Hi, we want a game robot for families and classrooms: a small omni-wheel robot, driven from a phone over Bluetooth, that plays pool, soccer and mini-golf indoors by pushing balls around. The reference ball is a pool ball, 57 mm and 170 g. The robot has to meet it close to its centre height, from any side, without turning first. Half a metre a second in any direction is enough. Plan for 10,000 a year.

It has to be modular. Owners add modules at home, with one simple tool at most, no loose cables and no way to fit one wrongly. The modules we plan run from a 7.4 V battery, and up to 300 g of them may be added to the basic robot. It mustn't fall over when it starts with all that on board. The basic robot needs the radio and motion sensing, plus a lit, see-through top that gives it some character and shows a figurine up to 30 mm across and 40 mm tall. Players should be able to swap the figurine by hand. Keep the basic robot under 190 mm across, 160 mm high and 550 g.

Count on 4 W on average and give us 1.5 hours of play. It charges by standing on a separate stand that supplies 10 V, with nothing to plug in. It needs 5 mm of clearance underneath for rug edges. People will pick it up by the top, and sooner or later it will drop 0.75 m off a table. The battery must be replaceable, but only with a tool, and one control on the robot must cut the motors whatever the phone says.

The designer's answer:

## What the ball and the full stack ask for

The ball's centre is 28.5 mm above the floor, so that is where the bumper belongs. At the brief's limits the robot weighs 550 g and carries 300 g: 0.85 kg, or 8.3 N, about 2.8 N on each of three wheels. Other loads are a drop from a table, a hand lifting by the top, and a ball hitting the rim at a glance.

## Three wheels, with axles at ball height

Four omni wheels would put the tipping edge further out, but a rigid body on four wheels rocks on an uneven floor and needs a fourth motor. Three always touch. They stand at 120 degrees, 56.5 mm from the middle. The price is a tipping edge only 56.5 / 2 = 28 mm from the centre, and 26 mm when two wheels stand on their inner rollers, 5.2 mm further in.

Small wheels hidden under the body would put the axles well below the bumper, and their bearings would need separate housings or a stepped joint. A 58 mm wheel puts axles, bumper centre and the joint between the shells in one plane, 29 mm up. The outer bearings then lie between the two shells. The wheels show through both, and their outermost corners reach a radius of 71 mm, inside the bumper's groove at 77.6 mm.

## Starting without falling over

With the full stack I estimate the centre of mass at 73 mm high, so the robot tips at 9.81 x 26 / 73 = 3.5 m/s2 at the worst. The controller ramps at 2.5 m/s2.

In the worst direction one wheel gives two thirds of the push. With a ball in front, which counts 1.4 times because it also has to roll, that is 2/3 x (0.85 + 1.4 x 0.17) x 2.5 = 1.8 N, or 0.053 N m at a 29 mm radius. A 6 V, 100:1 N20 gearmotor is rated at 0.025 N m and stalls at 0.094, so the start is a short overload, which the controller allows for one second. The ramp flattens above roughly 0.3 m/s as the motor loses speed. The tyre needs a friction coefficient of at least 1.8 / 2.8 = 0.64, and more on a wheel that the start unloads, hence soft TPE.

At 220 rpm the rim runs at 0.67 m/s. At 0.5 m/s the motor still has 0.094 x (1 - 165/220) = 0.023 N m, which overcomes 1.2 N of drag in the worst direction.

## A wheel that rolls smoothly and spares its gearbox

One row of ten rollers would leave half of every 36 degree step without a roller. Two rows, offset by 18 degrees, cover 35.5 of the 36 degrees after the rollers' edges are rounded.

Each roller is a TPE barrel moulded over an acetal core with its own 2.2 mm journals. That avoids 60 loose pins per robot. The journals lie in notches between a nylon centre plate and two screwed side plates.

The wheel isn't hung on the gearbox alone. Its flatted bore slides on the motor shaft, and a 3 mm steel stub runs in a 623 ball bearing outboard. At stall the flat bears 94 N mm / 0.75 mm = 125 N on 7.7 mm2, about 16 MPa on average and twice that at the flat's edge, which nylon takes. In a drop the hub lands on the body's wall after 0.4 mm.

The motors lie radially in an ABS frame, each under a foam pad and a clamp. The pad lets a motor settle in line with its bearing.

## A bumper that gives way sideways

A strip fixed to the shell would rub on a glancing ball. I use a loose TPU ring that can turn. It runs between the shells' brims with 0.3 mm above and below and 0.65 mm all round, room for the scatter of a large soft moulding. It stands 4 mm out from the brims, so the ball never meets hard plastic.

## Modules that fit one way only

Each module is a clear 65 mm disc, 7.7 mm thick, in a central well. Three tabs at different radii ride in three ring grooves until each drops into its own pocket, so there is only one seat. Twelve spring pins carry power and data. The first module holds the Bluetooth processor and the motion sensors.

Magnets alone won't hold the stack. Three pairs give an estimated 4 N, and the pins push back with 12 x 0.25 = 3 N, so a lift by the top would part it. The magnets only seat a module; an M6 nylon bolt from below holds everything. At 0.2 N m it pulls about 0.2 / (0.2 x 0.006) = 170 N, straight through the modules' hubs, the seat and the motor frame's column. Nylon also adds nothing to the magnets' steady field, which the compass is calibrated for.

The same face, with pins, forms the underside, so the stand needs no plug. The basic robot's 4.6 N presses the 3 N of pins home.

## The lit top

The top module has twelve lamps under its floor, a ring of spikes and a polycarbonate dome with a soft finial. A screwed dome would need a tool for every figurine, and a plain snap that opens by hand could drop a full robot. This one is a bayonet: it goes down over three catches and turns 20 degrees clockwise past a click, which brings its lugs 1 mm under them. Three steel pegs stand round the figurine's foot and leave 34 mm free between them, and at 40 mm above the figurine's foot the dome is still 42 mm wide.

## Battery, boards and leads

A 7.4 V, 850 mAh pack holds 6.3 Wh. It lies in a bay between two wheels, behind a door with a captive screw. Three motors at their 0.67 A limit draw 2.0 A, the modules and the controller up to 0.6 A more; the pack gives 3 A. The button's switch is rated at 0.1 A, so it controls a transistor that cuts the supply. The charger takes the stand's 10 V and gives 0.3 A.

The motors' pairs, the battery's three-core lead and two twelve-way leads end in keyed plugs. None crosses a moving joint.

## Making 10,000 a year

That means 600,000 rollers, so cores and tyres need multi-cavity moulds. All other plastic pieces are injection moulded too, with draft, and nearly all with a straight pull. The shells, frame and seat are ABS, the clear pieces polycarbonate. The hub's stub bore is drilled, because its press fit matters. The dome's top hole is drilled where the sprue stood, and three small lifters in its core free the bayonet's lugs.

## Putting it together and opening it again

The wheels are built first and slid on their motors, which then go into the frame. The underside plate, with its boards, goes into the lower shell, then the frame, the plugs and the module seat, all in the open. Button, bumper and upper shell follow, with six screws from below. Battery and modules come last. Owners need a hex key for the stack and a small screwdriver for the battery.

## Check against the brief

- Across, under 190 mm: met, 170.
- Height, under 160 mm: met, 145.
- Mass, under 550 g: met by estimate, 465 g.
- Ball met near its centre: met, 0.5 mm above it.
- 0.5 m/s in any direction: met by calculation, 0.67 unloaded; drag to be tested.
- 300 g of modules, no fall at the start: met by calculation; the centre of mass is to be tested. A full-speed hit on a wall may still topple a full stack. This is open: I have to work out the speed that it survives, and ask you whether the controller may hold a full stack to that.
- Radio, motion sensing and a lit top: met; the radio's range and the compass beside the magnets are to be tested.
- 7.4 V for the modules: met, up to 0.5 A in all.
- Modules fit one way, one tool, no cables: met. A taller stack needs a longer bolt.
- 1.5 hours at 4 W: missed with an aged pack, to be tested with a new one. A new pack gives 6.3 / 4 = 1.57 h on paper, only 5% in hand, and an aged one will miss it. Before release the pack must grow to at least 4 x 1.5 / 0.8 = 7.5 Wh, enough until 80% of its capacity is left, which takes a deeper bay, fuller shells around it and about 8 g. Still to be worked out are the curves of both shells over a pack about 3 mm thicker, because the bay's roof already lies within 1 mm of the upper one, and with them the door and the lips of the wheel wells. The model doesn't have this change yet: it shows the 6.3 Wh pack, with the bay and shells that fit it.
- Clearance of 5 mm: met, 5.6 under the tabs.
- Figurine of 30 by 40 mm: met. Swapping it by hand: to be tested, because the force of the dome's click scatters.
- Charging at 10 V without a plug: met by design, to be tested on the stand.
- Battery only with a tool; motors cut by one control: met.
- Lifting by the top: met by calculation at the dome, not shown at the finial. I estimate that a snap that opens by hand would hold 35 N pulled straight off, but 12 N at the worst scatter and half that when tilted, below the 8.3 N of a full robot. A lift jerked to three times that weight pulls with 25 N. Even if one lug of the bayonet carries it all, that bends it to about 20 MPa, a third of what polycarbonate bears. Whether the click holds when the hand also twists is to be tested, and so is the dome's floor under such a jerk. The finial invites a grip too, but only a soft 5.6 mm barb in a 4.5 mm hole holds it. Its pull-out force must be worked out against the same 25 N, and the barb enlarged if it falls short.
- Drop of 0.75 m: to be tested. The wheel openings are also unsealed, so lint will reach the rollers; a way for owners to clear it without opening the wheels must be found before release.

design.py (build123d, millimetres) builds the pieces and their assembly, and ends with product, the parts list, where each made piece names the folder of its shop programs. Its other words: bodies: what moves as one, the first standing still; joins: how the copies of a body hold; joints: a tree, each at 0 in the pose drawn; holds_by: the pair that keeps a setting, or hand, or load; stops: copies that meet at the end of a range; rolls: how it runs on the floor; cables: drawn only; order: each copy with the way it comes from, and how far; show: about six seconds of the product at work; along: threaded on before the wire is fixed; yearly: how many are made in a year; spec: the ratings, loads, sizes and flows of such a product; turn: leaves its place by turning; drives: what moves each axis; tools: tool points with their payload. Part 1 of 2:

FILE: design.py
"""Game robot, basic build: a saucer on three omni wheels, one disc module and the dome module."""
import functools
import math

from build123d import *

DRAFT = 1.0
WALL = 2.0
RIB = 1.4
LEAD = 0.3  # lead-in of the small holes

# Fasteners
SMALL_PILOT, SMALL_CLEAR, SMALL_HEAD, SMALL_BOSS = 1.7, 2.4, 4.6, 4.6  # tapping screw 2.2
LARGE_PILOT, LARGE_CLEAR, LARGE_HEAD, LARGE_BOSS = 2.3, 3.2, 6.0, 5.6  # tapping screw 2.9
M2_CLEAR, M2_HEAD, INSERT_D, INSERT_LENGTH, INSERT_RELIEF, DOOR_INSERT_LENGTH = 2.2, 4.4, 3.0, 2.0, 0.4, 3.0
BOLT_CLEAR, BOLT_HEAD, BOLT_SEAT, BOLT_LENGTH, NUT_FLATS = 6.7, 11.2, 3.8, 50, 10.2  # ISO 7380 M6, ISO 4032 M6
NUT_HEIGHT, WASHER_D, WASHER_BORE, WASHER_THICK, WASHER_Z = 5.2, 16.0, 6.5, 1.6, 1.8

# Saucer. Heights count from the plane of the axles, where the shells part.
AXLE_Z = 29.0
WHEEL_ANGLES = (0, 120, 240)
UPPER_SKIN = [(33.9, 25.6), (35.2, 23.5), (36.9, 21.5), (39.6, 19.8), (44, 18.6), (52, 17.5), (60, 16.2), (67, 14.3), (73, 11.7), (76.7, 8.8), (79.2, 6.0)]
LOWER_SKIN = [(36.5, 19.0), (44, 18.7), (52, 17.9), (60, 16.7), (67, 14.9), (73, 12.2), (76.7, 9.1), (79.2, 6.0)]
COLLAR_Z = UPPER_SKIN[0][1]
GROOVE_R, GROOVE_HALF, ROOM_R = 77.7, 5.8, 76.2  # the bumper's groove
BRIM_R, BRIM_THICK, BRIM_BLEND = 81.0, 0.7, ((79.2, 6.8), (77.2, 8.1))  # each shell flares out over the bumper
WELL_R, WELL_WALL, WELL_FOOT_Z, WELL_LEAD, SEAT_Z = 32.9, 1.6, 12.0, 0.5, 15.1
UNDERSIDE_Z, UNDERSIDE_RING_R = -21.4, 35.0
OPENING_WIDTH, OPENING_LENGTH, OPENING_CORNER, OPENING_DRAFT = 22.4, 61.0, 5.0, 0.6
LIP_WIDTH, LIP_HEIGHT, LIP_ROUND = 1.5, 0.9, 0.6
SHELL_SCREW_X, SHELL_SCREW_Y, SHELL_SCREW_Z, SHELL_SPIGOT = 59.3, 38.3, -3.0, 1.0
EAR_R, EAR_WIDTH, EAR_THICK, UNDERSIDE_EAR_Z = 39.0, 6.4, 1.5, -15.4
UNDERSIDE_KEY_ANGLE, UNDERSIDE_KEY_WIDTH, UNDERSIDE_KEY_REACH, UNDERSIDE_KEY_Z = 180, 2.0, 1.1, 2.2
SEAT_EAR_ANGLE, SEAT_EAR_WIDTH, SEAT_EAR_THICK, SEAT_EAR_Z, SEAT_WINDOW = -26, 8.0, 2.0, 9.6, 16.0
SEAT_HUB, SEAT_PILOT, SEAT_KEY = 2.6, 1.2, 1.2  # the seat's floor on the frame's column, its skirt round it and the key

# Bumper
BUMPER_R, BUMPER_SHOULDER_R, BUMPER_HALF = 85.0, 82.3, 5.5
BUMPER_PLAY = 0.55  # radial; ring and shells scatter by 0.5 together at the worst
DIMPLES, DIMPLE_D, DIMPLE_DEPTH = 100, 3.2, 1.2

# Omni wheel. Its own z is its axis, and points outward on the robot.
TRACK_R, WHEEL_R = 56.5, 29.0
ROLLERS, ROW_Z, ROLLER_D, ROLLER_LENGTH, ROLLER_PLAY = 10, 5.2, 9.0, 9.8, 0.3
ROLLER_STEP = 360 / ROLLERS
ROLLER_R = WHEEL_R - ROLLER_D / 2
CORE_D, CORE_COLLAR_D, CORE_LENGTH, JOURNAL_D, JOURNAL_LENGTH, JOURNAL_PLAY = 3.4, 4.2, 10.2, 2.2, 1.8, 0.1
CARRIER_R, CARRIER_INNER_R, CARRIER_HALF, CARRIER_ROUND = 27.6, 18.0, 8.7, 3.0
WEB, HUB_D, HUB_INNER_Z, HUB_OUTER_Z, HUB_CATCH = 2.4, 9.0, -12.9, 10.5, 0.4
SIDE_WEB, SIDE_RIB, SIDE_RIB_Z, SIDE_RIB_ANGLE = 2.2, 1.3, 2.0, 38
WHEEL_SCREW_R, WHEEL_SCREW_ANGLE, WHEEL_SCREW_Z, WHEEL_PILOT_Z = 11.0, 30, 6.8, -3.3
WHEEL_PEG = (0, WHEEL_SCREW_R)  # on the end of a boss of the other side
STUB_D, STUB_LENGTH, STUB_Z, STUB_BORE, STUB_VENT, STUB_SINK = 3.0, 20, -3.5, 2.9, 1.8, 3.3
BEARING_D, BEARING_WIDTH, BEARING_RING_D, BEARING_X = 10.0, 4.0, 5.2, 69.0  # ball bearing 623
BEARING_PLAY, BEARING_FLOAT, SADDLE_RIBS, SADDLE_PITCH = 0.15, 0.2, 5, 2.8
HUB_NOSE_Z = BEARING_X - TRACK_R

# N20 gearmotor and its frame
MOTOR_WIDTH, MOTOR_HEIGHT, MOTOR_LENGTH, GEARBOX_LENGTH, MOTOR_X = 12.0, 10.0, 24.0, 9.0, 42.0
SHAFT_D, SHAFT_FLAT, SHAFT_LENGTH, SHAFT_PLAY, TERMINAL_Y = 3.0, 1.0, 10.0, 0.04, 3.6
SHAFT_BORE_Z = MOTOR_X + SHAFT_LENGTH - TRACK_R + BEARING_FLOAT
FRAME_Z, FRAME_POST_X, FRAME_POST_Y, FRAME_PEG_D, COLUMN_D = -6.6, 39.0, 13.6, 2.4, 9.6
FRAME_PEG_YS = (-11.6, -FRAME_POST_Y, -FRAME_POST_Y)  # one is out of step, so that the frame fits one way only
CLAMP_X, CLAMP_Y, CLAMP_THICK, CLAMP_PEG_X, CLAMP_PEG_Y, CLAMP_PEG_D = 33.0, 9.4, 1.6, 28.2, 7.6, 1.8
PAD_X, PAD_LENGTH, PAD_WIDTH, PAD_THICK, PAD_SQUEEZE = 28.7, 8.0, 6.5, 1.5, 0.5
CLAMP_Z = MOTOR_HEIGHT / 2 + PAD_THICK - PAD_SQUEEZE

# Battery, its bay and its door
BAY_ANGLE, BAY_X, BAY_PLAY = 60, 53.6, 0.4
PACK_WIDTH, PACK_LENGTH, PACK_HEIGHT, PACK_Z, PACK_LEAD_Y, PACK_LEAD_Z = 30.0, 44.0, 15.0, -8.0, 14.0, 2.5
BAY_WALL, BAY_WINDOW, LEDGE, LEDGE_Z = 1.2, (-19.0, 17.0), 1.4, -10.0
FOAM_WIDTH, FOAM_LENGTH, FOAM_THICK, FOAM_SQUEEZE, DOOR_RIBS, DOOR_RIB_PITCH = 26.0, 38.0, 4.0, 1.0, 6, 4.8  # the foam takes up 1.5 of swelling
DOOR_THICK, DOOR_PLAY, DOOR_SCREW_X, DOOR_BOSS_D, DOOR_BOSS_Z, DOOR_SCREW_Z = 1.8, 0.25, 72.3, 6.8, -8.0, -10.6
DOOR_SCREW_LENGTH, DOOR_NECK_D, DOOR_LAND, DOOR_LAND_D = 5, 1.5, 0.8, 1.7  # the captive screw, and the land in the door that keeps it
DOOR_NECK = DOOR_BOSS_Z - DOOR_SCREW_Z
DOOR_TAB_WIDTH, DOOR_TAB_REACH, DOOR_TAB_Z, DOOR_SWING = 10.0, 2.0, -16.6, 12
BAY_X0, BAY_X1, BAY_Y = BAY_X - PACK_WIDTH / 2 - BAY_PLAY, BAY_X + PACK_WIDTH / 2 + BAY_PLAY, PACK_LENGTH / 2 + BAY_PLAY

# Power button
BUTTON_ANGLE, BUTTON_R, BUTTON_D, BUTTON_TOP_Z, BUTTON_PLAY = 300, 40.6, 7.0, 23.0, 0.35
BEZEL_LENGTH, BEZEL_WIDTH, BEZEL_HEIGHT = 10.4, 9.8, 0.9
BUTTON_FLANGE_Z, BUTTON_FLANGE_THICK, GUIDE_Z = 14.4, 1.2, 15.0  # the gap lets the switch always come right up
SWITCH_SIZE, SWITCH_HEIGHT, PLUNGER, PLUNGER_TOP, BUTTON_TRAVEL, BUTTON_LATCH = (9.8, 9.2), 12.0, 3.3, 23.0, 2.3, 1.5  # C&K PVA1 H2

# The module face, shared by seat, underside plate and modules. Heights count from a module's underside, angles from its index notch.
STACK_ANGLE = 210
MODULE_R, MODULE_HEIGHT, CASE_WALL, CASE_EDGE = 32.5, 7.7, 1.2, 0.4
SPLIT_Z = MODULE_HEIGHT / 2
DISC_R, DISC_Z, DISC_THICK, DISC_HOLE = 30.0, 3.5, 0.8, 12.2
RADIO_X, RADIO_WIDTH, RADIO_LENGTH = 22.6, 10.0, 16.0  # Raytac MDBT42Q
DISC_TOP = DISC_Z + DISC_THICK
COLUMN_TOP_Z = SEAT_Z - MODULE_HEIGHT + DISC_TOP - SEAT_HUB
CONTACTS, CONTACT_R, CONTACT_ANGLE = 12, 14.1, 15
BARREL_D, BARREL_HOLE, BARREL_CLEAR, TARGET_D, TARGET_HOLE, PIN_PROUD = 1.5, 1.6, 1.9, 2.0, 2.4, 1.0
TABS = ((27.7, 0), (20.7, 120), (24.2, 240))  # radius and angle of each tab, groove and pocket
TAB_WIDTH, TAB_LENGTH, TAB_HEIGHT, TAB_PLAY, TRACK_DEPTH = 2.3, 9.5, 2.0, 0.15, 0.8
CASE_SCREW_R, CASE_SCREW_ANGLE, CASE_SCREW_Z = 15.5, 90, 1.8
MAGNET_R, MAGNET_ANGLE, MAGNET_D, MAGNET_LENGTH = 30.5, 60, 2.0, 3.0
MAGNET_NOSE, MAGNET_STEP_D, MAGNET_BOSS, MAGNET_BOSS_R = 1.4, 2.6, 4.4, 30.1  # the step lies behind the face
RECESS_D, RECESS_DEPTH, NOTCH_D, NUT_BOSS_D = 14.0, 0.4, 2.0, 14.2
CASE_HUB_D = 18.8  # wider than the recess, so that the bolt's pull goes straight through each module

# Dome module
FLOOR_Z, FLOOR_THICK, UPSTAND_R, UPSTAND_Z = 10.2, 1.3, 29.1, 11.9
CATCHES, CATCH_Z, CATCH_ARC, CATCH_PRESS, DOME_BORE_R, DOME_LOCK_R, DOME_LOCK_TOP = 3, 9.05, 10, 0.05, 29.7, 30.7, 2.4  # the dome's bayonet
DOME_LUG, DOME_LUG_ARC, DOME_TURN, DOME_STOP_ARC, CLICK_D, CLICK_HEIGHT = 1.2, 18, 20, 3, 1.4, 0.25
LAMP_R, LAMP_HOLE, POST_TOP = 10.4, 2.4, 11.9
BUSH_D, BUSH_HEAD_D, BUSH_HEAD, BUSH_FOOT_Z = 3.2, 5.0, 1.8, 8.0
PEG_R, PEG_ANGLES, PEG_D, PEG_LENGTH, PEG_TOP = 18.5, (0, 135, 225), 2.5, 6, 14.3
MARK_R, MARK_ANGLE = 19.8, 67  # three shallow dimples in the floor
SPIKES, SPIKE_R, SPIKE_D, SPIKE_TIP_D, SPIKE_TOP, SPIKE_RING_HALF = 12, 24.3, 2.8, 1.0, 21.4, 2.0  # the tips are blunt enough to fill
DOME_R, DOME_RISE, DOME_RIM, DOME_WALL, DOME_HOLE, DOME_TOP = 31.1, 61.0, 2.8, 1.3, 4.5, 63.4
FINIAL_DISCS = ((17.6, 3.8), (14.2, 7.3), (10.9, 10.8), (7.4, 14.3))  # diameter and height
FINIAL_DISC_THICK, FINIAL_FOOT_D, FINIAL_NECK_D, FINIAL_BALL_D, FINIAL_BALL_Z, BARB_D = 1.3, 6.2, 2.2, 5.6, 19.6, 5.6

# Boards and plugs in the base. Places are (angle, x, y): x outward along that angle.
BOARD_R, BOARD_Z, BOARD_THICK, BOARD_HOLE = 35.0, -12.6, 1.6, 10.6
BOARD_TOP = BOARD_Z + BOARD_THICK
BOARD_SCREW_R, BOARD_SCREW_ANGLE = 30.0, 84
BOARD_PEG_R, BOARD_PEG_ANGLE, BOARD_PEG_D, BOARD_PEG_HOLE = 28.6, 240, 2.0, 2.2
BOARD_LOBE_X, BOARD_LOBE_WIDTH, BOARD_NOTCH_X, BOARD_NOTCH_WIDTH = 47.0, 14.0, 28.0, 14.0
MOTOR_SOCKETS = [(angle + 60, 15.5, 0) for angle in WHEEL_ANGLES]
PACK_SOCKET, SEAT_SOCKET, UNDERSIDE_SOCKET = (BAY_ANGLE, 22.5, -13.6), (180, 23.5, 0), (BAY_ANGLE, 23.5, 0)
CONTACT_BOARD_R, CONTACT_BOARD_HOLE, SIDE_SOCKET_ANGLE, SIDE_SOCKET_X = 26.0, 14.8, 30, 19.5
PH_SOCKET, PH_PLUG, PH_FLOOR = (4.5, 5.9, 6.0), (3.3, 4.7, 6.5), 1.5  # JST PH, 2 ways
XH_SOCKET, XH_PLUG, XH_FLOOR, XH_PITCH = (6.1, 9.9, 7.0), (4.1, 8.2, 7.75), 2.05, 2.5  # JST XH, 3 ways, side entry
SH_SOCKET, SH_PLUG, SH_FLOOR = (2.9, 14.0, 4.25), (1.9, 13.0, 5.0), 1.25  # JST SH, 12 ways


def lean(height, draft=DRAFT):
    return abs(height) * math.tan(math.radians(draft))


def polar(radius, angle):
    return radius * math.cos(math.radians(angle)), radius * math.sin(math.radians(angle))


def ring_of(radius, count, start=0):
    return [polar(radius, start + k * 360 / count) for k in range(count)]


def place(angle, x, y=0, z=0):
    return Rot(0, 0, angle) * Pos(x, y, z)


CONTACT_PLACES = ring_of(CONTACT_R, CONTACTS, CONTACT_ANGLE)
CASE_SCREW_PLACES = ring_of(CASE_SCREW_R, 2, CASE_SCREW_ANGLE)
MAGNET_PLACES = ring_of(MAGNET_R, 3, MAGNET_ANGLE)
MAGNET_BOSS_PLACES = ring_of(MAGNET_BOSS_R, 3, MAGNET_ANGLE)
LAMP_PLACES = ring_of(LAMP_R, CONTACTS)
SPIKE_PLACES = ring_of(SPIKE_R, SPIKES)
PEG_PLACES = [polar(PEG_R, angle) for angle in PEG_ANGLES]
WHEEL_SCREW_PLACES = ring_of(WHEEL_SCREW_R, 3, WHEEL_SCREW_ANGLE)
BOARD_SCREW_PLACES = ring_of(BOARD_SCREW_R, 3, BOARD_SCREW_ANGLE)
BOARD_PEG_PLACE = polar(BOARD_PEG_R, BOARD_PEG_ANGLE)
DRIVE_PLACES = [Rot(0, 0, angle) for angle in WHEEL_ANGLES]
EAR_PLACES = [place(angle, EAR_R) for angle in WHEEL_ANGLES]
SEAT_EAR_PLACES = [place(angle + SEAT_EAR_ANGLE, EAR_R) for angle in WHEEL_ANGLES]
SHELL_SCREW_PLACES = [place(angle, SHELL_SCREW_X, side * SHELL_SCREW_Y) for angle in WHEEL_ANGLES for side in (1, -1)]
FRAME_SCREW_PLACES = [place(angle, FRAME_POST_X, FRAME_POST_Y) for angle in WHEEL_ANGLES]
FRAME_PEG_PLACES = [place(angle, FRAME_POST_X, y) for angle, y in zip(WHEEL_ANGLES, FRAME_PEG_YS)]
CLAMP_SCREW_PLACES = [place(angle, CLAMP_X, side * CLAMP_Y) for angle in WHEEL_ANGLES for side in (1, -1)]
ROLLER_PLACES = [place((k + 0.25) * ROLLER_STEP, ROLLER_R, 0, ROW_Z) * Rot(90, 0, 0) for k in range(ROLLERS)]
WHEEL_SIDES = (Rot(0, 0, 0), Rot(180, 0, 0))


# ---------------------------------------------------------------- features

def turned(*profile, arc=360):
    """An outline of (r, z) points, revolved about z."""
    with BuildPart() as body:
        with BuildSketch(Plane.XZ.rotated((0, 0, -arc / 2 if arc < 360 else 0))):
            with BuildLine():
                Polyline(*profile, close=True)
            make_face()
        revolve(axis=Axis.Z, revolution_arc=arc)
    return body.part


def post(d, tip, root, draft=DRAFT):
    """A boss or a core pin: d across at the height tip, and wider by its draft toward root."""
    return turned((0, tip), (d / 2, tip), (d / 2 + lean(root - tip, draft), root), (0, root))


def led_in(d, end, mouth, draft=DRAFT, past=0):
    """A hole, d across at the height end, with a lead-in at its mouth, and as wide as that for so far past the mouth."""
    way, r = math.copysign(1, mouth - end), d / 2 + lean(mouth - end, draft)
    return turned((0, end), (d / 2, end), (r, mouth - way * LEAD), (r + LEAD, mouth), *([(r + LEAD + lean(past), mouth + way * past)] if past else []), (0, mouth + way * past))


def peg(d, root, tip):
    """A locating peg with a lead-in."""
    return turned((0, root), (d / 2, root), (d / 2 - 0.03, tip - 0.6), (d / 2 - 0.4, tip), (0, tip))


def drafted(outline, tip, root, angle):
    """The outline lies at the height tip, and its sides lean out toward root."""
    with BuildPart() as body:
        extrude(outline.moved(Pos(0, 0, tip)), amount=abs(root - tip), dir=(0, 0, root - tip))
        if angle:
            draft(body.faces().filter_by(Plane.XY, reverse=True), Plane(origin=(0, 0, tip), z_dir=(0, 0, tip - root)), angle)
    return body.part


def pad(x0, x1, width, tip, root, corner=0, draft=DRAFT):
    """A rib, a pad or a pocket from x0 to x1, of that size at the height tip, and larger by its draft toward root."""
    with BuildSketch() as outline:
        with Locations(((x0 + x1) / 2, 0)):
            if corner:
                RectangleRounded(x1 - x0, width, corner)
            else:
                Rectangle(x1 - x0, width)
    return drafted(outline.sketch, tip, root, draft)


def hexagon(flats, tip, root):
    with BuildSketch() as outline:
        RegularPolygon(flats / 2, 6, major_radius=False, rotation=30)
    return drafted(outline.sketch, tip, root, DRAFT)


def arc_pad(radius, grow, tip, root, arc=None):
    """The outline of a locating tab at that radius, larger all round by grow."""
    half, spread = TAB_WIDTH / 2 + grow, lean(root - tip)
    return turned((radius - half, tip), (radius + half, tip), (radius + half + spread, root), (radius - half - spread, root),
                  arc=arc or math.degrees((TAB_LENGTH + 2 * grow) / radius))


def along_x(d, x0, x1):
    with BuildPart() as body:
        with BuildSketch(Plane.YZ.offset(x0)):
            Circle(d / 2)
        extrude(amount=x1 - x0)
    return body.part


# ---------------------------------------------------------------- saucer

def skin_points(side, depth):
    """The skin of the upper (1) or lower (-1) shell, or a curve that lies so deep under it."""
    points = UPPER_SKIN if side > 0 else LOWER_SKIN
    skin = Edge.make_spline([Vector(*point) for point in points])
    tangents = [skin.tangent_at(Vector(*point)) for point in points]
    return [(r + depth * t.Y, side * (z - depth * t.X)) for (r, z), t in zip(points, tangents)]


@functools.cache
def saucer(side, depth=0.0):
    """All that lies between the parting plane and that curve."""
    points = skin_points(side, depth)
    with BuildPart() as body:
        with BuildSketch(Plane.XZ.rotated((0, 0, 180))):
            with BuildLine():
                Spline(*points)
                Polyline(points[-1], (points[-1][0], 0), (0, 0), (0, points[0][1]), points[0])
            make_face()
        revolve(axis=Axis.Z)
    return body.part


def under_skin(side, *features):
    """Bosses and ribs, ended in the middle of the shell's wall."""
    with BuildPart() as body:
        add(features)
        add(saucer(side, WALL / 2), mode=Mode.INTERSECT)
    return body.part


def wheel_opening(side, grow=0.0):
    half = OPENING_WIDTH / 2 + grow
    return pad(TRACK_R - half, TRACK_R + half, OPENING_LENGTH + 2 * grow, 0, side * 28, OPENING_CORNER + grow, OPENING_DRAFT)


def wheel_well(side):
    """The wall round a wheel, which ends outside as a rounded lip."""
    with BuildPart() as well:
        add(wheel_opening(side, LIP_WIDTH))
        add(wheel_opening(side), mode=Mode.SUBTRACT)
        add(saucer(side, -LIP_HEIGHT), mode=Mode.INTERSECT)
        fillet(well.faces().filter_by(GeomType.REVOLUTION).edges(), LIP_ROUND)
    return well.part


def bearing_saddle(side):
    """Five ribs carry the wheel's outer bearing, and the end wall takes its thrust."""
    x0, x1, top = TRACK_R + OPENING_WIDTH / 2 + LIP_WIDTH / 2, BEARING_X + BEARING_WIDTH + BEARING_FLOAT - 0.1, side * 16
    with BuildPart() as saddle:
        with GridLocations(0, SADDLE_PITCH, 1, SADDLE_RIBS):
            add(pad(x0, x1 + 0.5, 1.2, 0, top, draft=0.5))
        add(pad(x1, x1 + 1.7, (SADDLE_RIBS - 1) * SADDLE_PITCH + 1.2, 0, top, draft=0.5))
    return under_skin(side, saddle.part)


def bearing_seat():
    """With a lead-in at the parting. Its shoulders touch the outer ring only."""
    x0, x1, d = BEARING_X - BEARING_FLOAT, BEARING_X + BEARING_WIDTH + BEARING_FLOAT, BEARING_D + BEARING_PLAY
    with BuildPart() as seat:
        with BuildSketch(Plane.YZ.offset(x0)):
            Circle(d / 2)
            RegularPolygon(d / 2 + 0.4, 4)
        extrude(amount=x1 - x0)
        add(along_x(BEARING_D - 2, TRACK_R, x1 + 0.4))
    return seat.part


def brim(side):
    edge, (middle, root) = (BRIM_R - lean(BRIM_THICK, 3), side * (GROOVE_HALF + BRIM_THICK)), [(r, side * z) for r, z in BRIM_BLEND]
    with BuildPart() as flare:
        with BuildSketch(Plane.XZ.rotated((0, 0, 180))):
            with BuildLine():
                ThreePointArc(edge, middle, root)
                Polyline(root, (root[0], side * GROOVE_HALF), (BRIM_R, side * GROOVE_HALF), edge)
            make_face()
        revolve(axis=Axis.Z)
    return flare.part


def shell_half(side):
    """What the two shells share: the dish with its brim, half of the bumper's groove, and the three wheel wells with their saddles."""
    with BuildPart() as room:
        add(saucer(side, WALL))
        add(post(2 * (ROOM_R - 0.4), side * COLLAR_Z, -side), mode=Mode.INTERSECT)
    with BuildPart() as shell:
        add(saucer(side))
        add(turned((GROOVE_R - lean(GROOVE_HALF), 0), (BRIM_R, 0), (BRIM_R, side * GROOVE_HALF), (GROOVE_R, side * GROOVE_HALF)), mode=Mode.SUBTRACT)
        add(brim(side))
        add(room.part, mode=Mode.SUBTRACT)
        for at in DRIVE_PLACES:
            add(wheel_opening(side, LIP_WIDTH / 2).moved(at), mode=Mode.SUBTRACT)
            add(wheel_well(side).moved(at))
        with Locations(*DRIVE_PLACES):
            add(bearing_saddle(side))
            add(bearing_seat(), mode=Mode.SUBTRACT)
            # In a fall the hub lands on the well's inner wall, which spares the gearbox
            add(along_x(HUB_D - 0.2 + 2 * HUB_CATCH, MOTOR_X, TRACK_R), mode=Mode.SUBTRACT)
    return shell.part


def well_bore(grow=0.0):
    return post(2 * (WELL_R + grow), WELL_FOOT_Z, COLLAR_Z + 1)


def button_bore():
    return post(BUTTON_D + 2 * BUTTON_PLAY, GUIDE_Z, COLLAR_Z + 2, 0.5)


def button_bezel():
    with BuildPart() as bezel:
        with BuildSketch(Plane.XY.offset(BUTTON_FLANGE_Z)):
            with Locations((BUTTON_R + 0.2, 0)):
                Ellipse(BEZEL_LENGTH / 2, BEZEL_WIDTH / 2)
        extrude(amount=COLLAR_Z)
        add(saucer(1, -BEZEL_HEIGHT), mode=Mode.INTERSECT)
        fillet(bezel.faces().filter_by(GeomType.REVOLUTION).edges(), LIP_ROUND)
        add(saucer(1, WALL / 2), mode=Mode.SUBTRACT)
    return bezel.part


@functools.cache
def make_upper_shell():
    with BuildPart() as shell:
        add(shell_half(1))
        add(under_skin(1, well_bore(WELL_WALL)))
        # Guide and bezel of the power button
        with Locations(Rot(0, 0, BUTTON_ANGLE)):
            add(under_skin(1, post(BUTTON_D + 2.9, GUIDE_Z, COLLAR_Z).moved(Pos(BUTTON_R, 0))))
            add(button_bezel())
        with Locations(place(BUTTON_ANGLE, BUTTON_R)):
            add(button_bore(), mode=Mode.SUBTRACT)
        # Bosses for the shell screws
        add(under_skin(1, *[post(LARGE_BOSS, 0, COLLAR_Z, 0.5).moved(at) for at in SHELL_SCREW_PLACES]))
        with Locations(*SHELL_SCREW_PLACES):
            add(turned((0, 0), (LARGE_BOSS / 2, 0), (LARGE_BOSS / 2 - 0.3, -SHELL_SPIGOT), (0, -SHELL_SPIGOT)))
            add(post(LARGE_PILOT - 0.1, 11.2, -SHELL_SPIGOT, 0.5), mode=Mode.SUBTRACT)
        add(well_bore(), mode=Mode.SUBTRACT)
        add(post(2 * WELL_R - 0.2, WELL_FOOT_Z + WELL_LEAD + 0.1, WELL_FOOT_Z, 45), mode=Mode.SUBTRACT)  # it finds the seat
    return shell.part


def battery_bay(grow=0.0):
    """A pocket from below, with a flat roof that the pack lies against."""
    return pad(BAY_X0 - grow, BAY_X1 + grow, 2 * (BAY_Y + grow), PACK_Z + PACK_HEIGHT + grow, UNDERSIDE_Z, 1.5 + grow, 0.5)


def door_rebate(grow=0.0):
    """Its ledge stops the door, so that no push on it reaches the pack."""
    return pad(BAY_X0 - LEAD - grow, BAY_X1 + LEDGE + grow, 2 * (BAY_Y + LEDGE + grow), LEDGE_Z + grow, UNDERSIDE_Z, 2.6 + grow, 0.5)


def door_socket(grow=0.0):
    return pad(BAY_X1 - 6, DOOR_SCREW_X + DOOR_BOSS_D / 2 + 0.5 + grow, DOOR_BOSS_D + 2 * (DOOR_PLAY + grow), DOOR_BOSS_Z + grow, UNDERSIDE_Z, 3.4 + grow)


def lower_counterbores():
    return [*[post(LARGE_HEAD, SHELL_SCREW_Z, UNDERSIDE_Z, 0.5).moved(at) for at in SHELL_SCREW_PLACES],
            *[post(SMALL_HEAD, UNDERSIDE_EAR_Z - RIB, UNDERSIDE_Z).moved(at) for at in EAR_PLACES]]


@functools.cache
def make_lower_shell():
    ring_r, ring_z = LOWER_SKIN[0]
    with BuildPart() as bay:
        add(battery_bay(BAY_WALL))
        add(door_rebate(BAY_WALL))
        add(door_socket(RIB))
        add(pad(BAY_X1, ROOM_R + 0.6, 6, DOOR_BOSS_Z + DOOR_INSERT_LENGTH + 0.6, DOOR_BOSS_Z))
        add(pad(BAY_X0 + 5, BAY_X0 + 13, 2 * (BAY_Y + LEDGE + BAY_WALL) - 0.4, -0.3, LEDGE_Z, draft=0.5))  # ties it to the wheel wells
    with BuildPart() as shell:
        add(shell_half(-1))
        add(turned((0, -ring_z), (ring_r, -ring_z), (UNDERSIDE_RING_R, UNDERSIDE_Z), (0, UNDERSIDE_Z)))
        # Tubes for the shell screws, seats for the underside plate, posts for the motor frame and a rib that backs the board under the switch
        add(under_skin(-1, *[post(LARGE_HEAD + 2.4, 0, UNDERSIDE_Z, 0.5).moved(at) for at in SHELL_SCREW_PLACES],
                       *[post(SMALL_HEAD + 2.2, UNDERSIDE_EAR_Z, UNDERSIDE_Z).moved(at) for at in EAR_PLACES],
                       *[post(SMALL_BOSS, FRAME_Z, UNDERSIDE_Z, 0.5).moved(at) for at in FRAME_SCREW_PLACES],
                       *[post(FRAME_PEG_D + 1, FRAME_Z, UNDERSIDE_Z, 0.5).moved(at) for at in FRAME_PEG_PLACES],
                       pad(BUTTON_R - 3, BUTTON_R + 3, 1.1, BOARD_Z - 0.2, UNDERSIDE_Z).moved(Rot(0, 0, BUTTON_ANGLE)),
                       bay.part.moved(Rot(0, 0, BAY_ANGLE))))
        add(battery_bay(BAY_WALL).split(Plane.XY).moved(Rot(0, 0, BAY_ANGLE)))
        add(lower_counterbores(), mode=Mode.SUBTRACT)
        with Locations(*SHELL_SCREW_PLACES):
            add(turned((0, 0), (LARGE_BOSS / 2 + 0.15, 0), (LARGE_BOSS / 2 - 0.15, -SHELL_SPIGOT), (LARGE_CLEAR / 2, -SHELL_SPIGOT),
                       (LARGE_CLEAR / 2, SHELL_SCREW_Z), (0, SHELL_SCREW_Z)), mode=Mode.SUBTRACT)
        with Locations(*EAR_PLACES):
            add(post(SMALL_CLEAR, UNDERSIDE_EAR_Z - RIB, UNDERSIDE_EAR_Z), mode=Mode.SUBTRACT)
        with Locations(*FRAME_SCREW_PLACES):
            add(post(SMALL_PILOT - 0.1, FRAME_Z - 9, FRAME_Z, 0.5), mode=Mode.SUBTRACT)
        with Locations(*FRAME_PEG_PLACES):
            add(peg(FRAME_PEG_D, FRAME_Z, FRAME_Z + 2.6))
        # Battery bay with the door's rebate and socket, and a window for its tab and the pack's lead
        with Locations(Rot(0, 0, BAY_ANGLE)):
            add([battery_bay(), door_rebate(), door_socket()], mode=Mode.SUBTRACT)
            with Locations((0, sum(BAY_WINDOW) / 2)):
                add(pad(BAY_X0 - 3, BAY_X0 + LEAD, BAY_WINDOW[1] - BAY_WINDOW[0], DOOR_TAB_Z, WELL_FOOT_Z), mode=Mode.SUBTRACT)
        with Locations(place(BAY_ANGLE, DOOR_SCREW_X)):
            add(led_in(INSERT_D, DOOR_BOSS_Z + DOOR_INSERT_LENGTH + 1, DOOR_BOSS_Z, 0), mode=Mode.SUBTRACT)
        # Opening and keyway for the underside plate
        add(post(2 * MODULE_R + 0.3, UNDERSIDE_Z, 0), mode=Mode.SUBTRACT)
        with Locations(Rot(0, 0, UNDERSIDE_KEY_ANGLE)):
            add(pad(MODULE_R - 1, MODULE_R + UNDERSIDE_KEY_REACH + 0.25, UNDERSIDE_KEY_WIDTH + 0.3, UNDERSIDE_Z + UNDERSIDE_KEY_Z - 0.2, 0), mode=Mode.SUBTRACT)
    return shell.part


@functools.cache
def make_bumper():
    bore_r = GROOVE_R + BUMPER_PLAY
    with BuildPart() as bumper:
        with BuildSketch(Plane.XZ) as section:
            with BuildLine():
                ThreePointArc((BUMPER_SHOULDER_R, BUMPER_HALF), (BUMPER_R, 0), (BUMPER_SHOULDER_R, -BUMPER_HALF))
                for side in (1, -1):
                    Polyline((BUMPER_SHOULDER_R, side * BUMPER_HALF), (bore_r + lean(BUMPER_HALF), side * BUMPER_HALF), (bore_r, 0))
            make_face()
            fillet(section.vertices().group_by(Axis.X)[-1], 2.0)
        revolve(axis=Axis.Z)
        with PolarLocations(BUMPER_R - DIMPLE_DEPTH + DIMPLE_D / 2, DIMPLES, start_angle=180 / DIMPLES):
            add(turned((0, -BUMPER_HALF), (DIMPLE_D / 2 + lean(BUMPER_HALF), -BUMPER_HALF), (DIMPLE_D / 2, 0),
                       (DIMPLE_D / 2 + lean(BUMPER_HALF), BUMPER_HALF), (0, BUMPER_HALF)), mode=Mode.SUBTRACT)
    return bumper.part


def door_outline():
    with BuildPart() as outline:
        add(pad(BAY_X0, BAY_X1 + LEDGE - 2 * DOOR_PLAY, 2 * (BAY_Y + LEDGE - DOOR_PLAY), UNDERSIDE_Z, DOOR_BOSS_Z, 2.6, 0.5))
        add(pad(BAY_X1 - 6, DOOR_SCREW_X + DOOR_BOSS_D / 2 - 0.1, DOOR_BOSS_D - 0.2, UNDERSIDE_Z, DOOR_BOSS_Z, 3.1, 0.5))
    return outline.part


@functools.cache
def make_battery_door():
    with BuildPart() as door:
        add(door_outline())
        add(saucer(-1), mode=Mode.INTERSECT)
        add(saucer(-1, DOOR_THICK), mode=Mode.SUBTRACT)
        # Close ribs under the battery's foam, two rims that land on the bay's ledge, the screw's boss and the hooked tab
        rim_y, ribs = BAY_Y + LEDGE - DOOR_PLAY - 0.85, [BAY_X + (k - (DOOR_RIBS - 1) / 2) * DOOR_RIB_PITCH for k in range(DOOR_RIBS)]
        add(under_skin(-1, *[pad(x - 0.55, x + 0.55, 2 * rim_y, PACK_Z - FOAM_THICK + FOAM_SQUEEZE, UNDERSIDE_Z, draft=0.5) for x in ribs],
                       *[pad(BAY_X0 + 2.6, BAY_X1 - 1.8, 1.3, LEDGE_Z, UNDERSIDE_Z, draft=0.5).moved(Pos(0, y)) for y in (-rim_y, rim_y)],
                       post(DOOR_BOSS_D - 0.6, DOOR_BOSS_Z, UNDERSIDE_Z, 0.5).moved(Pos(DOOR_SCREW_X, 0)),
                       pad(BAY_X0 + DOOR_PLAY, ribs[0], DOOR_TAB_WIDTH, DOOR_TAB_Z + RIB, UNDERSIDE_Z)))
        with BuildSketch(Plane.XZ):
            Polygon((BAY_X0 + 1, DOOR_TAB_Z), (BAY_X0 + 1, DOOR_TAB_Z + RIB), (BAY_X0 - DOOR_TAB_REACH, DOOR_TAB_Z + RIB),
                    (BAY_X0 - DOOR_TAB_REACH, DOOR_TAB_Z + 0.4), (BAY_X0 - DOOR_TAB_REACH + 0.7, DOOR_TAB_Z), align=None)
        extrude(amount=DOOR_TAB_WIDTH / 2 - 0.5, both=True)
        # The hinged edge is bevelled, so that the door can swing
        with BuildSketch(Plane.XZ):
            Polygon((BAY_X0 - 1, DOOR_TAB_Z), (BAY_X0 - 1, UNDERSIDE_Z), (BAY_X0 + DOOR_PLAY + lean(UNDERSIDE_Z - DOOR_TAB_Z, DOOR_SWING), UNDERSIDE_Z),
                    (BAY_X0 + DOOR_PLAY, DOOR_TAB_Z), align=None)
        extrude(amount=BAY_Y + LEDGE, both=True, mode=Mode.SUBTRACT)
        # The screw is driven once through the narrow land, in which its neck then turns freely; its thread backs into the wider bore behind
        with Locations((DOOR_SCREW_X, 0)):
            add(post(M2_HEAD - 0.1, DOOR_SCREW_Z, UNDERSIDE_Z, 0.5), mode=Mode.SUBTRACT)
            add(post(DOOR_LAND_D, DOOR_SCREW_Z, DOOR_BOSS_Z), mode=Mode.SUBTRACT)
            add(post(M2_CLEAR, DOOR_SCREW_Z + DOOR_LAND, DOOR_BOSS_Z), mode=Mode.SUBTRACT)
    return door.part


@functools.cache
def make_button():
    crown_r, crown_shift, socket_z = 7.0, 2.2, BOARD_TOP + PLUNGER_TOP
    with BuildPart() as button:
        add(post(BUTTON_D - 0.15, BUTTON_TOP_Z + 1, BUTTON_FLANGE_Z, 0.5))
        with BuildPart(mode=Mode.INTERSECT):
            with Locations(Pos(-crown_shift, 0, BUTTON_TOP_Z - crown_r) * Rot(90, 0, 0)):
                Sphere(crown_r)
        fillet(button.faces().filter_by(GeomType.SPHERE).edges().filter_by(lambda e: e.length > 8), 1.2)
        # Flange and a square socket for the switch's plunger
        add(post(BUTTON_D + 2, BUTTON_FLANGE_Z, BUTTON_FLANGE_Z - BUTTON_FLANGE_THICK))
        add(post(BUTTON_D - 0.3, socket_z - 3, BUTTON_FLANGE_Z))
        add(pad(-PLUNGER / 2 + 0.03, PLUNGER / 2 - 0.03, PLUNGER - 0.06, socket_z, socket_z - 3, draft=0), mode=Mode.SUBTRACT)
        add(pad(-PLUNGER / 2 + 0.03, PLUNGER / 2 - 0.03, PLUNGER - 0.06, socket_z - 2.4, socket_z - 3, draft=25), mode=Mode.SUBTRACT)
        add(post(2.2, BUTTON_TOP_Z - 2.6, socket_z), mode=Mode.SUBTRACT)
    return button.part


# ---------------------------------------------------------------- drive

@functools.cache
def make_motor_frame():
    floor_z, ear_x = -MOTOR_HEIGHT / 2, CLAMP_X + 1.3
    rear, front, width = MOTOR_X - MOTOR_LENGTH - 0.3, MOTOR_X + 0.05, MOTOR_WIDTH + 0.1
    with BuildPart() as cradle:
        add(pad(0, front + 1.15, width + 3.2, floor_z, FRAME_Z))
        add(pad(CLAMP_PEG_X - 1.8, CLAMP_X, 2 * CLAMP_PEG_Y + 3.6, floor_z, FRAME_Z, 1.5))
        add(pad(CLAMP_X - 2.8, front, 2 * CLAMP_Y + 5.6, floor_z, FRAME_Z, 2))
        add(pad(ear_x, front + 0.5, 2 * FRAME_POST_Y + 6.4, floor_z, FRAME_Z, 1))
        add(pad(rear - RIB, front + 1.05, width + 2.7, CLAMP_Z, floor_z, draft=0.5))
        add(pad(COLUMN_D / 2 - 0.5, rear - 0.5, 1.2, floor_z + 2.5, floor_z))
        add(pad(ear_x + 0.4, ear_x + 1.8, 2 * FRAME_POST_Y + 4, floor_z + 7, floor_z, draft=0.5))  # stiffens the ears
        # Bosses and pegs for the clamp, and a post for the module seat
        with Locations((CLAMP_X, CLAMP_Y), (CLAMP_X, -CLAMP_Y)):
            add(post(SMALL_BOSS, CLAMP_Z, floor_z, 0.5))
            add(led_in(SMALL_PILOT - 0.1, floor_z + 2, CLAMP_Z, 0.5), mode=Mode.SUBTRACT)
        with Locations((CLAMP_PEG_X, CLAMP_PEG_Y), (CLAMP_PEG_X, -CLAMP_PEG_Y)):
            add(post(CLAMP_PEG_D + 0.6, CLAMP_Z, floor_z, 0.5))
            add(peg(CLAMP_PEG_D, CLAMP_Z, CLAMP_Z + CLAMP_THICK + 0.4))
        with Locations(SEAT_EAR_PLACES[0]):
            add(post(SMALL_BOSS, SEAT_EAR_Z, FRAME_Z, 0.5))
            add(led_in(SMALL_PILOT - 0.1, floor_z + 2, SEAT_EAR_Z, 0.5), mode=Mode.SUBTRACT)
        # The motor's pocket and its lead-in
        add(pad(rear, front, width, floor_z, CLAMP_Z, draft=0.5), mode=Mode.SUBTRACT)
        add(pad(rear, front, width, CLAMP_Z - 1, CLAMP_Z, draft=23), mode=Mode.SUBTRACT)
        # The rear wall is cut down for the terminals, the front wall for the shaft
        add(pad(rear - 3, rear + 1, width - 1, floor_z + 2.5, CLAMP_Z), mode=Mode.SUBTRACT)
        add(pad(front - 1, front + 3, 5, floor_z + 2.5, CLAMP_Z), mode=Mode.SUBTRACT)
    with BuildPart() as frame:
        with Locations(*DRIVE_PLACES):
            add(cradle.part)
        with Locations(*FRAME_SCREW_PLACES):
            add(post(SMALL_CLEAR, FRAME_Z, floor_z), mode=Mode.SUBTRACT)
        with Locations(*FRAME_PEG_PLACES):
            add(post(FRAME_PEG_D + 0.25, FRAME_Z, floor_z), mode=Mode.SUBTRACT)
        # The column carries the seat, and its rib is the seat's key
        add(post(COLUMN_D, COLUMN_TOP_Z, floor_z, 0.5))
        add(pad(COLUMN_D / 2 - 0.5, NUT_BOSS_D / 2, SEAT_KEY, COLUMN_TOP_Z - 0.2, floor_z, draft=0.5))
        add(post(BOLT_CLEAR, COLUMN_TOP_Z, FRAME_Z, 0.5), mode=Mode.SUBTRACT)
    return frame.part


@functools.cache
def make_motor_clamp():
    """It lies flat on the cradle, on two pegs. The foam pad under it holds the motor down with about 15 N."""
    half, shoulder, end = MOTOR_X - CLAMP_X, MOTOR_WIDTH / 2 + 2.3, CLAMP_Y + 3
    with BuildPart() as clamp:
        with BuildSketch() as outline:
            Polygon((half, -shoulder), (half, shoulder), (3, end), (-3, end), (-half, shoulder), (-half, -shoulder), (-3, -end), (3, -end), align=None)
            fillet(outline.vertices(), 2)
        extrude(amount=CLAMP_THICK, taper=DRAFT)
        for x, y, d in ((0, CLAMP_Y, SMALL_CLEAR), (CLAMP_PEG_X - CLAMP_X, CLAMP_PEG_Y, CLAMP_PEG_D + 0.2)):
            with Locations((x, y), (x, -y)):
                add(post(d, 0, CLAMP_THICK), mode=Mode.SUBTRACT)
    return clamp.part


@functools.cache
def make_gearmotor():
    """Along x, with its front face at 0: brass plates on two posts, the spur stages, the can and its terminals."""
    with BuildPart() as motor:
        for x, thick in ((-1, 1), (-5.6, 0.8), (-GEARBOX_LENGTH, 1)):
            with BuildSketch(Plane.YZ.offset(x)):
                RectangleRounded(MOTOR_WIDTH, MOTOR_HEIGHT, 0.6)
            extrude(amount=thick)
        with Locations((0, 4.4, 3.4), (0, -4.4, -3.4)):
            add(along_x(2.6, -GEARBOX_LENGTH, 0))
        with Locations((0, -2.9, 2.2), (0, 2.9, -2.2)):
            add(along_x(2, -GEARBOX_LENGTH, 0))
            for x in (-4.4, -7.6):
                add(along_x(4.8, x, x + 0.8))
        with BuildSketch(Plane.YZ.offset(-MOTOR_LENGTH)):
            Circle(MOTOR_WIDTH / 2)
            Rectangle(MOTOR_WIDTH, MOTOR_HEIGHT, mode=Mode.INTERSECT)
        extrude(amount=MOTOR_LENGTH - GEARBOX_LENGTH)
        add(along_x(4.6, -MOTOR_LENGTH - 1, -MOTOR_LENGTH))
        with Locations((-MOTOR_LENGTH, TERMINAL_Y, 0), (-MOTOR_LENGTH, -TERMINAL_Y, 0)):
            Box(3.6, 0.3, 1.5)
        add(along_x(4.2, -3, 0.7))
        add(along_x(SHAFT_D + 0.06, -2.5, 1), mode=Mode.SUBTRACT)
    return motor.part


@functools.cache
def make_motor_shaft():
    with BuildPart() as shaft:
        add(turned((0, -2.45), (SHAFT_D / 2, -2.45), (SHAFT_D / 2, SHAFT_LENGTH - 0.3), (SHAFT_D / 2 - 0.3, SHAFT_LENGTH), (0, SHAFT_LENGTH)))
        with Locations((SHAFT_FLAT, 0, TRACK_R + HUB_INNER_Z - MOTOR_X - BEARING_FLOAT)):
            Box(SHAFT_D, SHAFT_D, SHAFT_LENGTH, align=(Align.MIN, Align.CENTER, Align.MIN), mode=Mode.SUBTRACT)
    return shaft.part


def barrel_radius(z):
    """A roller's radius at z from its middle: its outline is an arc of the wheel's rim."""
    return math.sqrt(WHEEL_R ** 2 - z ** 2) - ROLLER_R


@functools.cache
def roller_pocket():
    """The room for one roller and its journals, along z."""
    half, end, r, notch = CORE_LENGTH / 2 + 0.1, CORE_LENGTH / 2 + JOURNAL_LENGTH + 0.25, ROLLER_D / 2 + ROLLER_PLAY, JOURNAL_D / 2 + JOURNAL_PLAY
    return turned((0, -end), (notch, -end + lean(notch, 2)), (notch, -half - lean(r - notch, 2)), (r, -half),
                  (r, half), (notch, half + lean(r - notch, 2)), (notch, end - lean(notch, 2)), (0, end))


@functools.cache
def make_wheel_centre():
    with BuildPart() as centre:
        add(turned((0, HUB_INNER_Z), (HUB_D / 2 - 0.5, HUB_INNER_Z), (HUB_D / 2 - 0.1, HUB_INNER_Z + 0.4), (HUB_D / 2, -WEB / 2),
                   (CARRIER_INNER_R, -WEB / 2), (CARRIER_INNER_R + lean(ROW_Z), -ROW_Z), (CARRIER_R, -ROW_Z), (CARRIER_R + lean(ROW_Z), 0),
                   (CARRIER_R, ROW_Z), (CARRIER_INNER_R + lean(ROW_Z), ROW_Z), (CARRIER_INNER_R, WEB / 2), (HUB_D / 2, WEB / 2),
                   (HUB_D / 2 - 0.1, HUB_OUTER_Z - 0.4), (HUB_D / 2 - 0.5, HUB_OUTER_Z), (BEARING_RING_D / 2 + 0.1, HUB_OUTER_Z), (BEARING_RING_D / 2, HUB_NOSE_Z), (0, HUB_NOSE_Z)))
        fillet([edge for edge in centre.edges().filter_by(GeomType.CIRCLE) if math.isclose(abs(edge.arc_center.Z), WEB / 2)], 0.8)
        for side in WHEEL_SIDES:
            with Locations(side):
                with Locations(*ROLLER_PLACES):
                    add(roller_pocket(), mode=Mode.SUBTRACT)
                # Cored fingers, screw bosses and the peg that clocks the side plate
                with Locations(*ring_of(ROLLER_R + 0.4, ROLLERS, 0.75 * ROLLER_STEP)):
                    add(post(2.2, 1.4, ROW_Z), mode=Mode.SUBTRACT)
                with Locations(*WHEEL_SCREW_PLACES):
                    add(post(SMALL_BOSS, ROW_Z, 0))
                    add(post(SMALL_BOSS - 0.4, WHEEL_PILOT_Z - 1.2, 0))
                    add(post(SMALL_PILOT - 0.05, WHEEL_PILOT_Z, ROW_Z, 0.5), mode=Mode.SUBTRACT)
                with Locations(WHEEL_PEG):
                    add(peg(2, -WHEEL_PILOT_Z + 0.5, ROW_Z + 1.2))
        # The flatted bore slides on the 3 mm motor shaft, and lets the wheel find its outer bearing; the stub's bore is drilled, and tight
        with BuildSketch(Plane.XY.offset(HUB_INNER_Z)):
            Circle(SHAFT_D / 2 + SHAFT_PLAY)
            with Locations((SHAFT_FLAT + SHAFT_PLAY, 0)):
                Rectangle(SHAFT_D, SHAFT_D, align=(Align.MIN, Align.CENTER), mode=Mode.SUBTRACT)
        extrude(amount=SHAFT_BORE_Z - HUB_INNER_Z, mode=Mode.SUBTRACT)
        add(turned((0, HUB_INNER_Z), (SHAFT_D / 2 + 0.4, HUB_INNER_Z), (SHAFT_FLAT - 0.1, HUB_INNER_Z + 1.2), (0, HUB_INNER_Z + 1.2)), mode=Mode.SUBTRACT)
        add(post(STUB_VENT, SHAFT_BORE_Z, STUB_Z), mode=Mode.SUBTRACT)
        add(turned((0, STUB_Z - lean(STUB_BORE / 2, 31)), (STUB_BORE / 2, STUB_Z), (STUB_BORE / 2, HUB_NOSE_Z - (STUB_SINK - STUB_BORE) / 2), (STUB_SINK / 2, HUB_NOSE_Z), (0, HUB_NOSE_Z)),
            mode=Mode.SUBTRACT)
    return centre.part

@functools.cache
def make_wheel_side():
    face_z, skirt_r = CARRIER_HALF - SIDE_WEB, CARRIER_INNER_R - 0.2
    with BuildPart() as plate:
        add(turned((HUB_D / 2 + 0.05, CARRIER_HALF), (HUB_D / 2 + 0.15, SIDE_RIB_Z), (HUB_D / 2 + SIDE_RIB, SIDE_RIB_Z), (HUB_D / 2 + SIDE_RIB + 0.1, face_z),
                   (skirt_r - SIDE_RIB - 0.2, face_z), (skirt_r - SIDE_RIB - 0.1, SIDE_RIB_Z), (skirt_r - LEAD, SIDE_RIB_Z), (skirt_r, SIDE_RIB_Z + 2 * LEAD),
                   (skirt_r + 0.1, ROW_Z), (CARRIER_R, ROW_Z), (CARRIER_R - lean(CARRIER_HALF - ROW_Z), CARRIER_HALF)))
        fillet(plate.edges().group_by(Axis.Z)[-1].sort_by(SortBy.LENGTH)[-1], CARRIER_ROUND)
        with Locations(*ROLLER_PLACES):
            add(roller_pocket(), mode=Mode.SUBTRACT)
        # A deep skirt, nine ribs and a sleeve at each screw keep the rim shut: a pull of 90 N on a roller opens it by less than a journal's thickness
        for turn in (-SIDE_RIB_ANGLE, 0, SIDE_RIB_ANGLE):
            with PolarLocations(0, 3, start_angle=WHEEL_SCREW_ANGLE + turn):
                add(pad(HUB_D / 2 + 0.6, skirt_r - 0.7, SIDE_RIB, SIDE_RIB_Z, face_z, draft=0.5))
        with Locations(*WHEEL_SCREW_PLACES):
            add(post(SMALL_BOSS + 0.2 + 2 * SIDE_RIB, SIDE_RIB_Z, face_z))
            add(led_in(SMALL_BOSS + 0.25, ROW_Z, SIDE_RIB_Z), mode=Mode.SUBTRACT)
            add(post(SMALL_HEAD, WHEEL_SCREW_Z, CARRIER_HALF), mode=Mode.SUBTRACT)
            add(post(SMALL_CLEAR, WHEEL_SCREW_Z, ROW_Z), mode=Mode.SUBTRACT)
        # The socket for the peg
        with Locations(WHEEL_PEG):
            add(post(4.2, ROW_Z - 0.5, face_z))
            add(led_in(2.15, face_z, ROW_Z - 0.5), mode=Mode.SUBTRACT)
    return plate.part


@functools.cache
def make_roller_core():
    """Its two journals run in the notches of the wheel's plates, and hold it in the tyre's mould."""
    half, end = CORE_LENGTH / 2, CORE_LENGTH / 2 + JOURNAL_LENGTH
    side = [(CORE_COLLAR_D / 2, 0.6), (CORE_D / 2, 1), (CORE_D / 2 - lean(half - 1), half), (JOURNAL_D / 2, half), (JOURNAL_D / 2, end - LEAD), (JOURNAL_D / 2 - LEAD, end), (0, end)]
    with BuildPart() as core:
        add(turned(*[(r, -z) for r, z in reversed(side)], *side))
    return core.part


def roller_barrel():
    half = ROLLER_LENGTH / 2
    with BuildPart() as barrel:
        with BuildSketch(Plane.XZ) as section:
            with BuildLine():
                ThreePointArc((barrel_radius(half), -half), (ROLLER_D / 2, 0), (barrel_radius(half), half))
                Polyline((barrel_radius(half), half), (0, half), (0, -half), (barrel_radius(half), -half))
            make_face()
            fillet(section.vertices().group_by(Axis.X)[-1], 0.5)
        revolve(axis=Axis.Z)
    return barrel.part


@functools.cache
def make_roller_tyre():
    with BuildPart() as tyre:
        add(roller_barrel())
        add(make_roller_core(), mode=Mode.SUBTRACT)
    return tyre.part


# ---------------------------------------------------------------- modules

def case_cup(face_z, rim_z):
    """A floor at face_z with a wall that reaches rim_z."""
    floor_z = face_z + math.copysign(CASE_WALL, rim_z - face_z)
    with BuildPart() as cup:
        add(post(2 * (MODULE_R - lean(SPLIT_Z)), face_z, rim_z))
        fillet(cup.edges().filter_by(GeomType.CIRCLE).filter_by_position(Axis.Z, face_z - 0.1, face_z + 0.1), CASE_EDGE)
        add(post(2 * (MODULE_R - CASE_WALL - 0.1), floor_z, rim_z), mode=Mode.SUBTRACT)
    return cup.part


def index_recess(floor, mouth):
    with BuildPart() as recess:
        add(post(RECESS_D, floor, mouth))
        with Locations((RECESS_D / 2 + 0.3, 0)):
            add(post(NOTCH_D, floor, mouth))
    return recess.part


def magnet_holes(face_z, way):
    """Each magnet goes in from inside. Its nose comes flush with the face, and its step can't pass."""
    step, nose, wide = face_z + way * MAGNET_NOSE, MAGNET_D / 2 + 0.05, MAGNET_STEP_D / 2 + 0.05
    hole = turned((0, face_z), (nose, face_z), (nose, step), (wide, step), (wide, face_z + way * MAGNET_LENGTH), (wide + 0.1, SPLIT_Z), (0, SPLIT_Z))
    return [hole.moved(Pos(*at)) for at in MAGNET_PLACES]


def wall_gap(width, rim_z):
    """A gap along +x in a wall that runs on past the module's middle."""
    return pad(MAGNET_R - MAGNET_BOSS / 2, MODULE_R + 1, width, SPLIT_Z, rim_z, draft=3)


def magnet_gaps(rim_z):
    return [wall_gap(MAGNET_BOSS, rim_z).moved(Rot(0, 0, MAGNET_ANGLE + 120 * k)) for k in range(3)]


def bottom_face(rim_z):
    """The underside of a module: three tabs, twelve pin holes, the index recess, and bosses for magnets and screws."""
    with BuildPart() as case:
        add(case_cup(0, rim_z))
        for radius, angle in TABS:
            add(arc_pad(radius, -lean(TAB_HEIGHT), -TAB_HEIGHT, 0).moved(Rot(0, 0, angle)))
        with Locations(*MAGNET_BOSS_PLACES):
            add(post(MAGNET_BOSS, SPLIT_Z, CASE_WALL))
        with Locations(*CASE_SCREW_PLACES):
            add(post(M2_HEAD + 1.6, DISC_Z, CASE_WALL))
        with Locations(*CONTACT_PLACES):
            add(led_in(BARREL_CLEAR, 0, CASE_WALL, past=DISC_Z - CASE_WALL), mode=Mode.SUBTRACT)
        add(magnet_holes(0, 1), mode=Mode.SUBTRACT)
        add(index_recess(RECESS_DEPTH, 0), mode=Mode.SUBTRACT)
    return case.part


def top_face_hollows():
    """Three grooves, each with the pocket for its own tab, the index recess and the nut's seat."""
    return [*[arc_pad(radius, TAB_PLAY, MODULE_HEIGHT - TRACK_DEPTH, MODULE_HEIGHT, 360) for radius, _ in TABS],
            *[arc_pad(radius, TAB_PLAY - lean(TAB_HEIGHT), MODULE_HEIGHT - TAB_HEIGHT - TAB_PLAY, MODULE_HEIGHT - TRACK_DEPTH).moved(Rot(0, 0, angle)) for radius, angle in TABS],
            index_recess(MODULE_HEIGHT - RECESS_DEPTH, MODULE_HEIGHT), hexagon(NUT_FLATS, DISC_TOP, MODULE_HEIGHT)]


def top_face(rim_z):
    """The top of a module, with twelve holes for the contacts and bosses for magnets and inserts."""
    ceiling, track_z = MODULE_HEIGHT - CASE_WALL, MODULE_HEIGHT - TRACK_DEPTH - CASE_WALL
    with BuildPart() as case:
        add(case_cup(MODULE_HEIGHT, rim_z))
        add(turned((17.8, ceiling), (18.4, track_z), (MODULE_R - 1, track_z), (MODULE_R - 1, ceiling)))
        for radius, angle in TABS:
            add(arc_pad(radius, 1.1, DISC_TOP + 0.1, ceiling).moved(Rot(0, 0, angle)))
        add(post(CASE_HUB_D, DISC_TOP, ceiling))
        with Locations(*MAGNET_BOSS_PLACES):
            add(post(MAGNET_BOSS, SPLIT_Z, ceiling))
        add(magnet_holes(MODULE_HEIGHT, -1), mode=Mode.SUBTRACT)
        with Locations(*CASE_SCREW_PLACES):
            add(post(INSERT_D + 2.4, DISC_TOP, ceiling))
            add(led_in(INSERT_D, DISC_TOP + INSERT_LENGTH + INSERT_RELIEF, DISC_TOP, 0), mode=Mode.SUBTRACT)
            add(post(M2_CLEAR, MODULE_HEIGHT, DISC_TOP), mode=Mode.SUBTRACT)
        with Locations(*CONTACT_PLACES):
            add(led_in(TARGET_HOLE, MODULE_HEIGHT, ceiling, past=ceiling - DISC_TOP), mode=Mode.SUBTRACT)
        for hollow in top_face_hollows():
            add(hollow, mode=Mode.SUBTRACT)
    return case.part


@functools.cache
def make_lower_case():
    with BuildPart() as case:
        add(bottom_face(SPLIT_Z))
        # The hub carries the board and seats the stack nut's washer, which bridges the recess; three lugs centre the board and the case above
        add(post(CASE_HUB_D, DISC_Z, CASE_WALL))
        add(led_in(WASHER_D + 0.2, WASHER_Z, DISC_Z), mode=Mode.SUBTRACT)
        add(pad(RADIO_X - RADIO_WIDTH / 2 - 0.5, RADIO_X + RADIO_WIDTH / 2 + 0.5, RADIO_LENGTH + 1, CASE_WALL - 0.15, CASE_WALL, 1), mode=Mode.SUBTRACT)  # room for the radio
        inner = MODULE_R - CASE_WALL - 0.15
        with PolarLocations(0, 3, start_angle=MAGNET_ANGLE + 30):
            add(turned((DISC_R + 0.15, CASE_WALL), (inner + 0.5, CASE_WALL), (inner + 0.5, SPLIT_Z), (inner, SPLIT_Z), (inner - 0.2, SPLIT_Z + 1), (DISC_R + 0.22, SPLIT_Z + 1), arc=10))
        add(post(BOLT_CLEAR, 0, DISC_TOP), mode=Mode.SUBTRACT)
        with Locations(*CASE_SCREW_PLACES):
            add(post(M2_HEAD, CASE_SCREW_Z, 0), mode=Mode.SUBTRACT)
            add(post(M2_CLEAR, CASE_SCREW_Z, DISC_Z), mode=Mode.SUBTRACT)
    return case.part


@functools.cache
def make_upper_case():
    with BuildPart() as case:
        add(top_face(SPLIT_Z))
    return case.part


SEAT_FOOT = MODULE_HEIGHT - SEAT_Z + SEAT_EAR_Z
IN_STACK = Rot(0, 0, -STACK_ANGLE)  # from the robot's angles to a module's


def ear_places(angle=0):
    return [IN_STACK * at * Rot(0, 0, angle) for at in DRIVE_PLACES]


def seat_gaps():
    """Ways in for the magnets and for the plug of the seat's lead."""
    return [*magnet_gaps(SEAT_FOOT), wall_gap(SEAT_WINDOW, SEAT_FOOT).moved(IN_STACK * Rot(0, 0, SEAT_SOCKET[0]))]
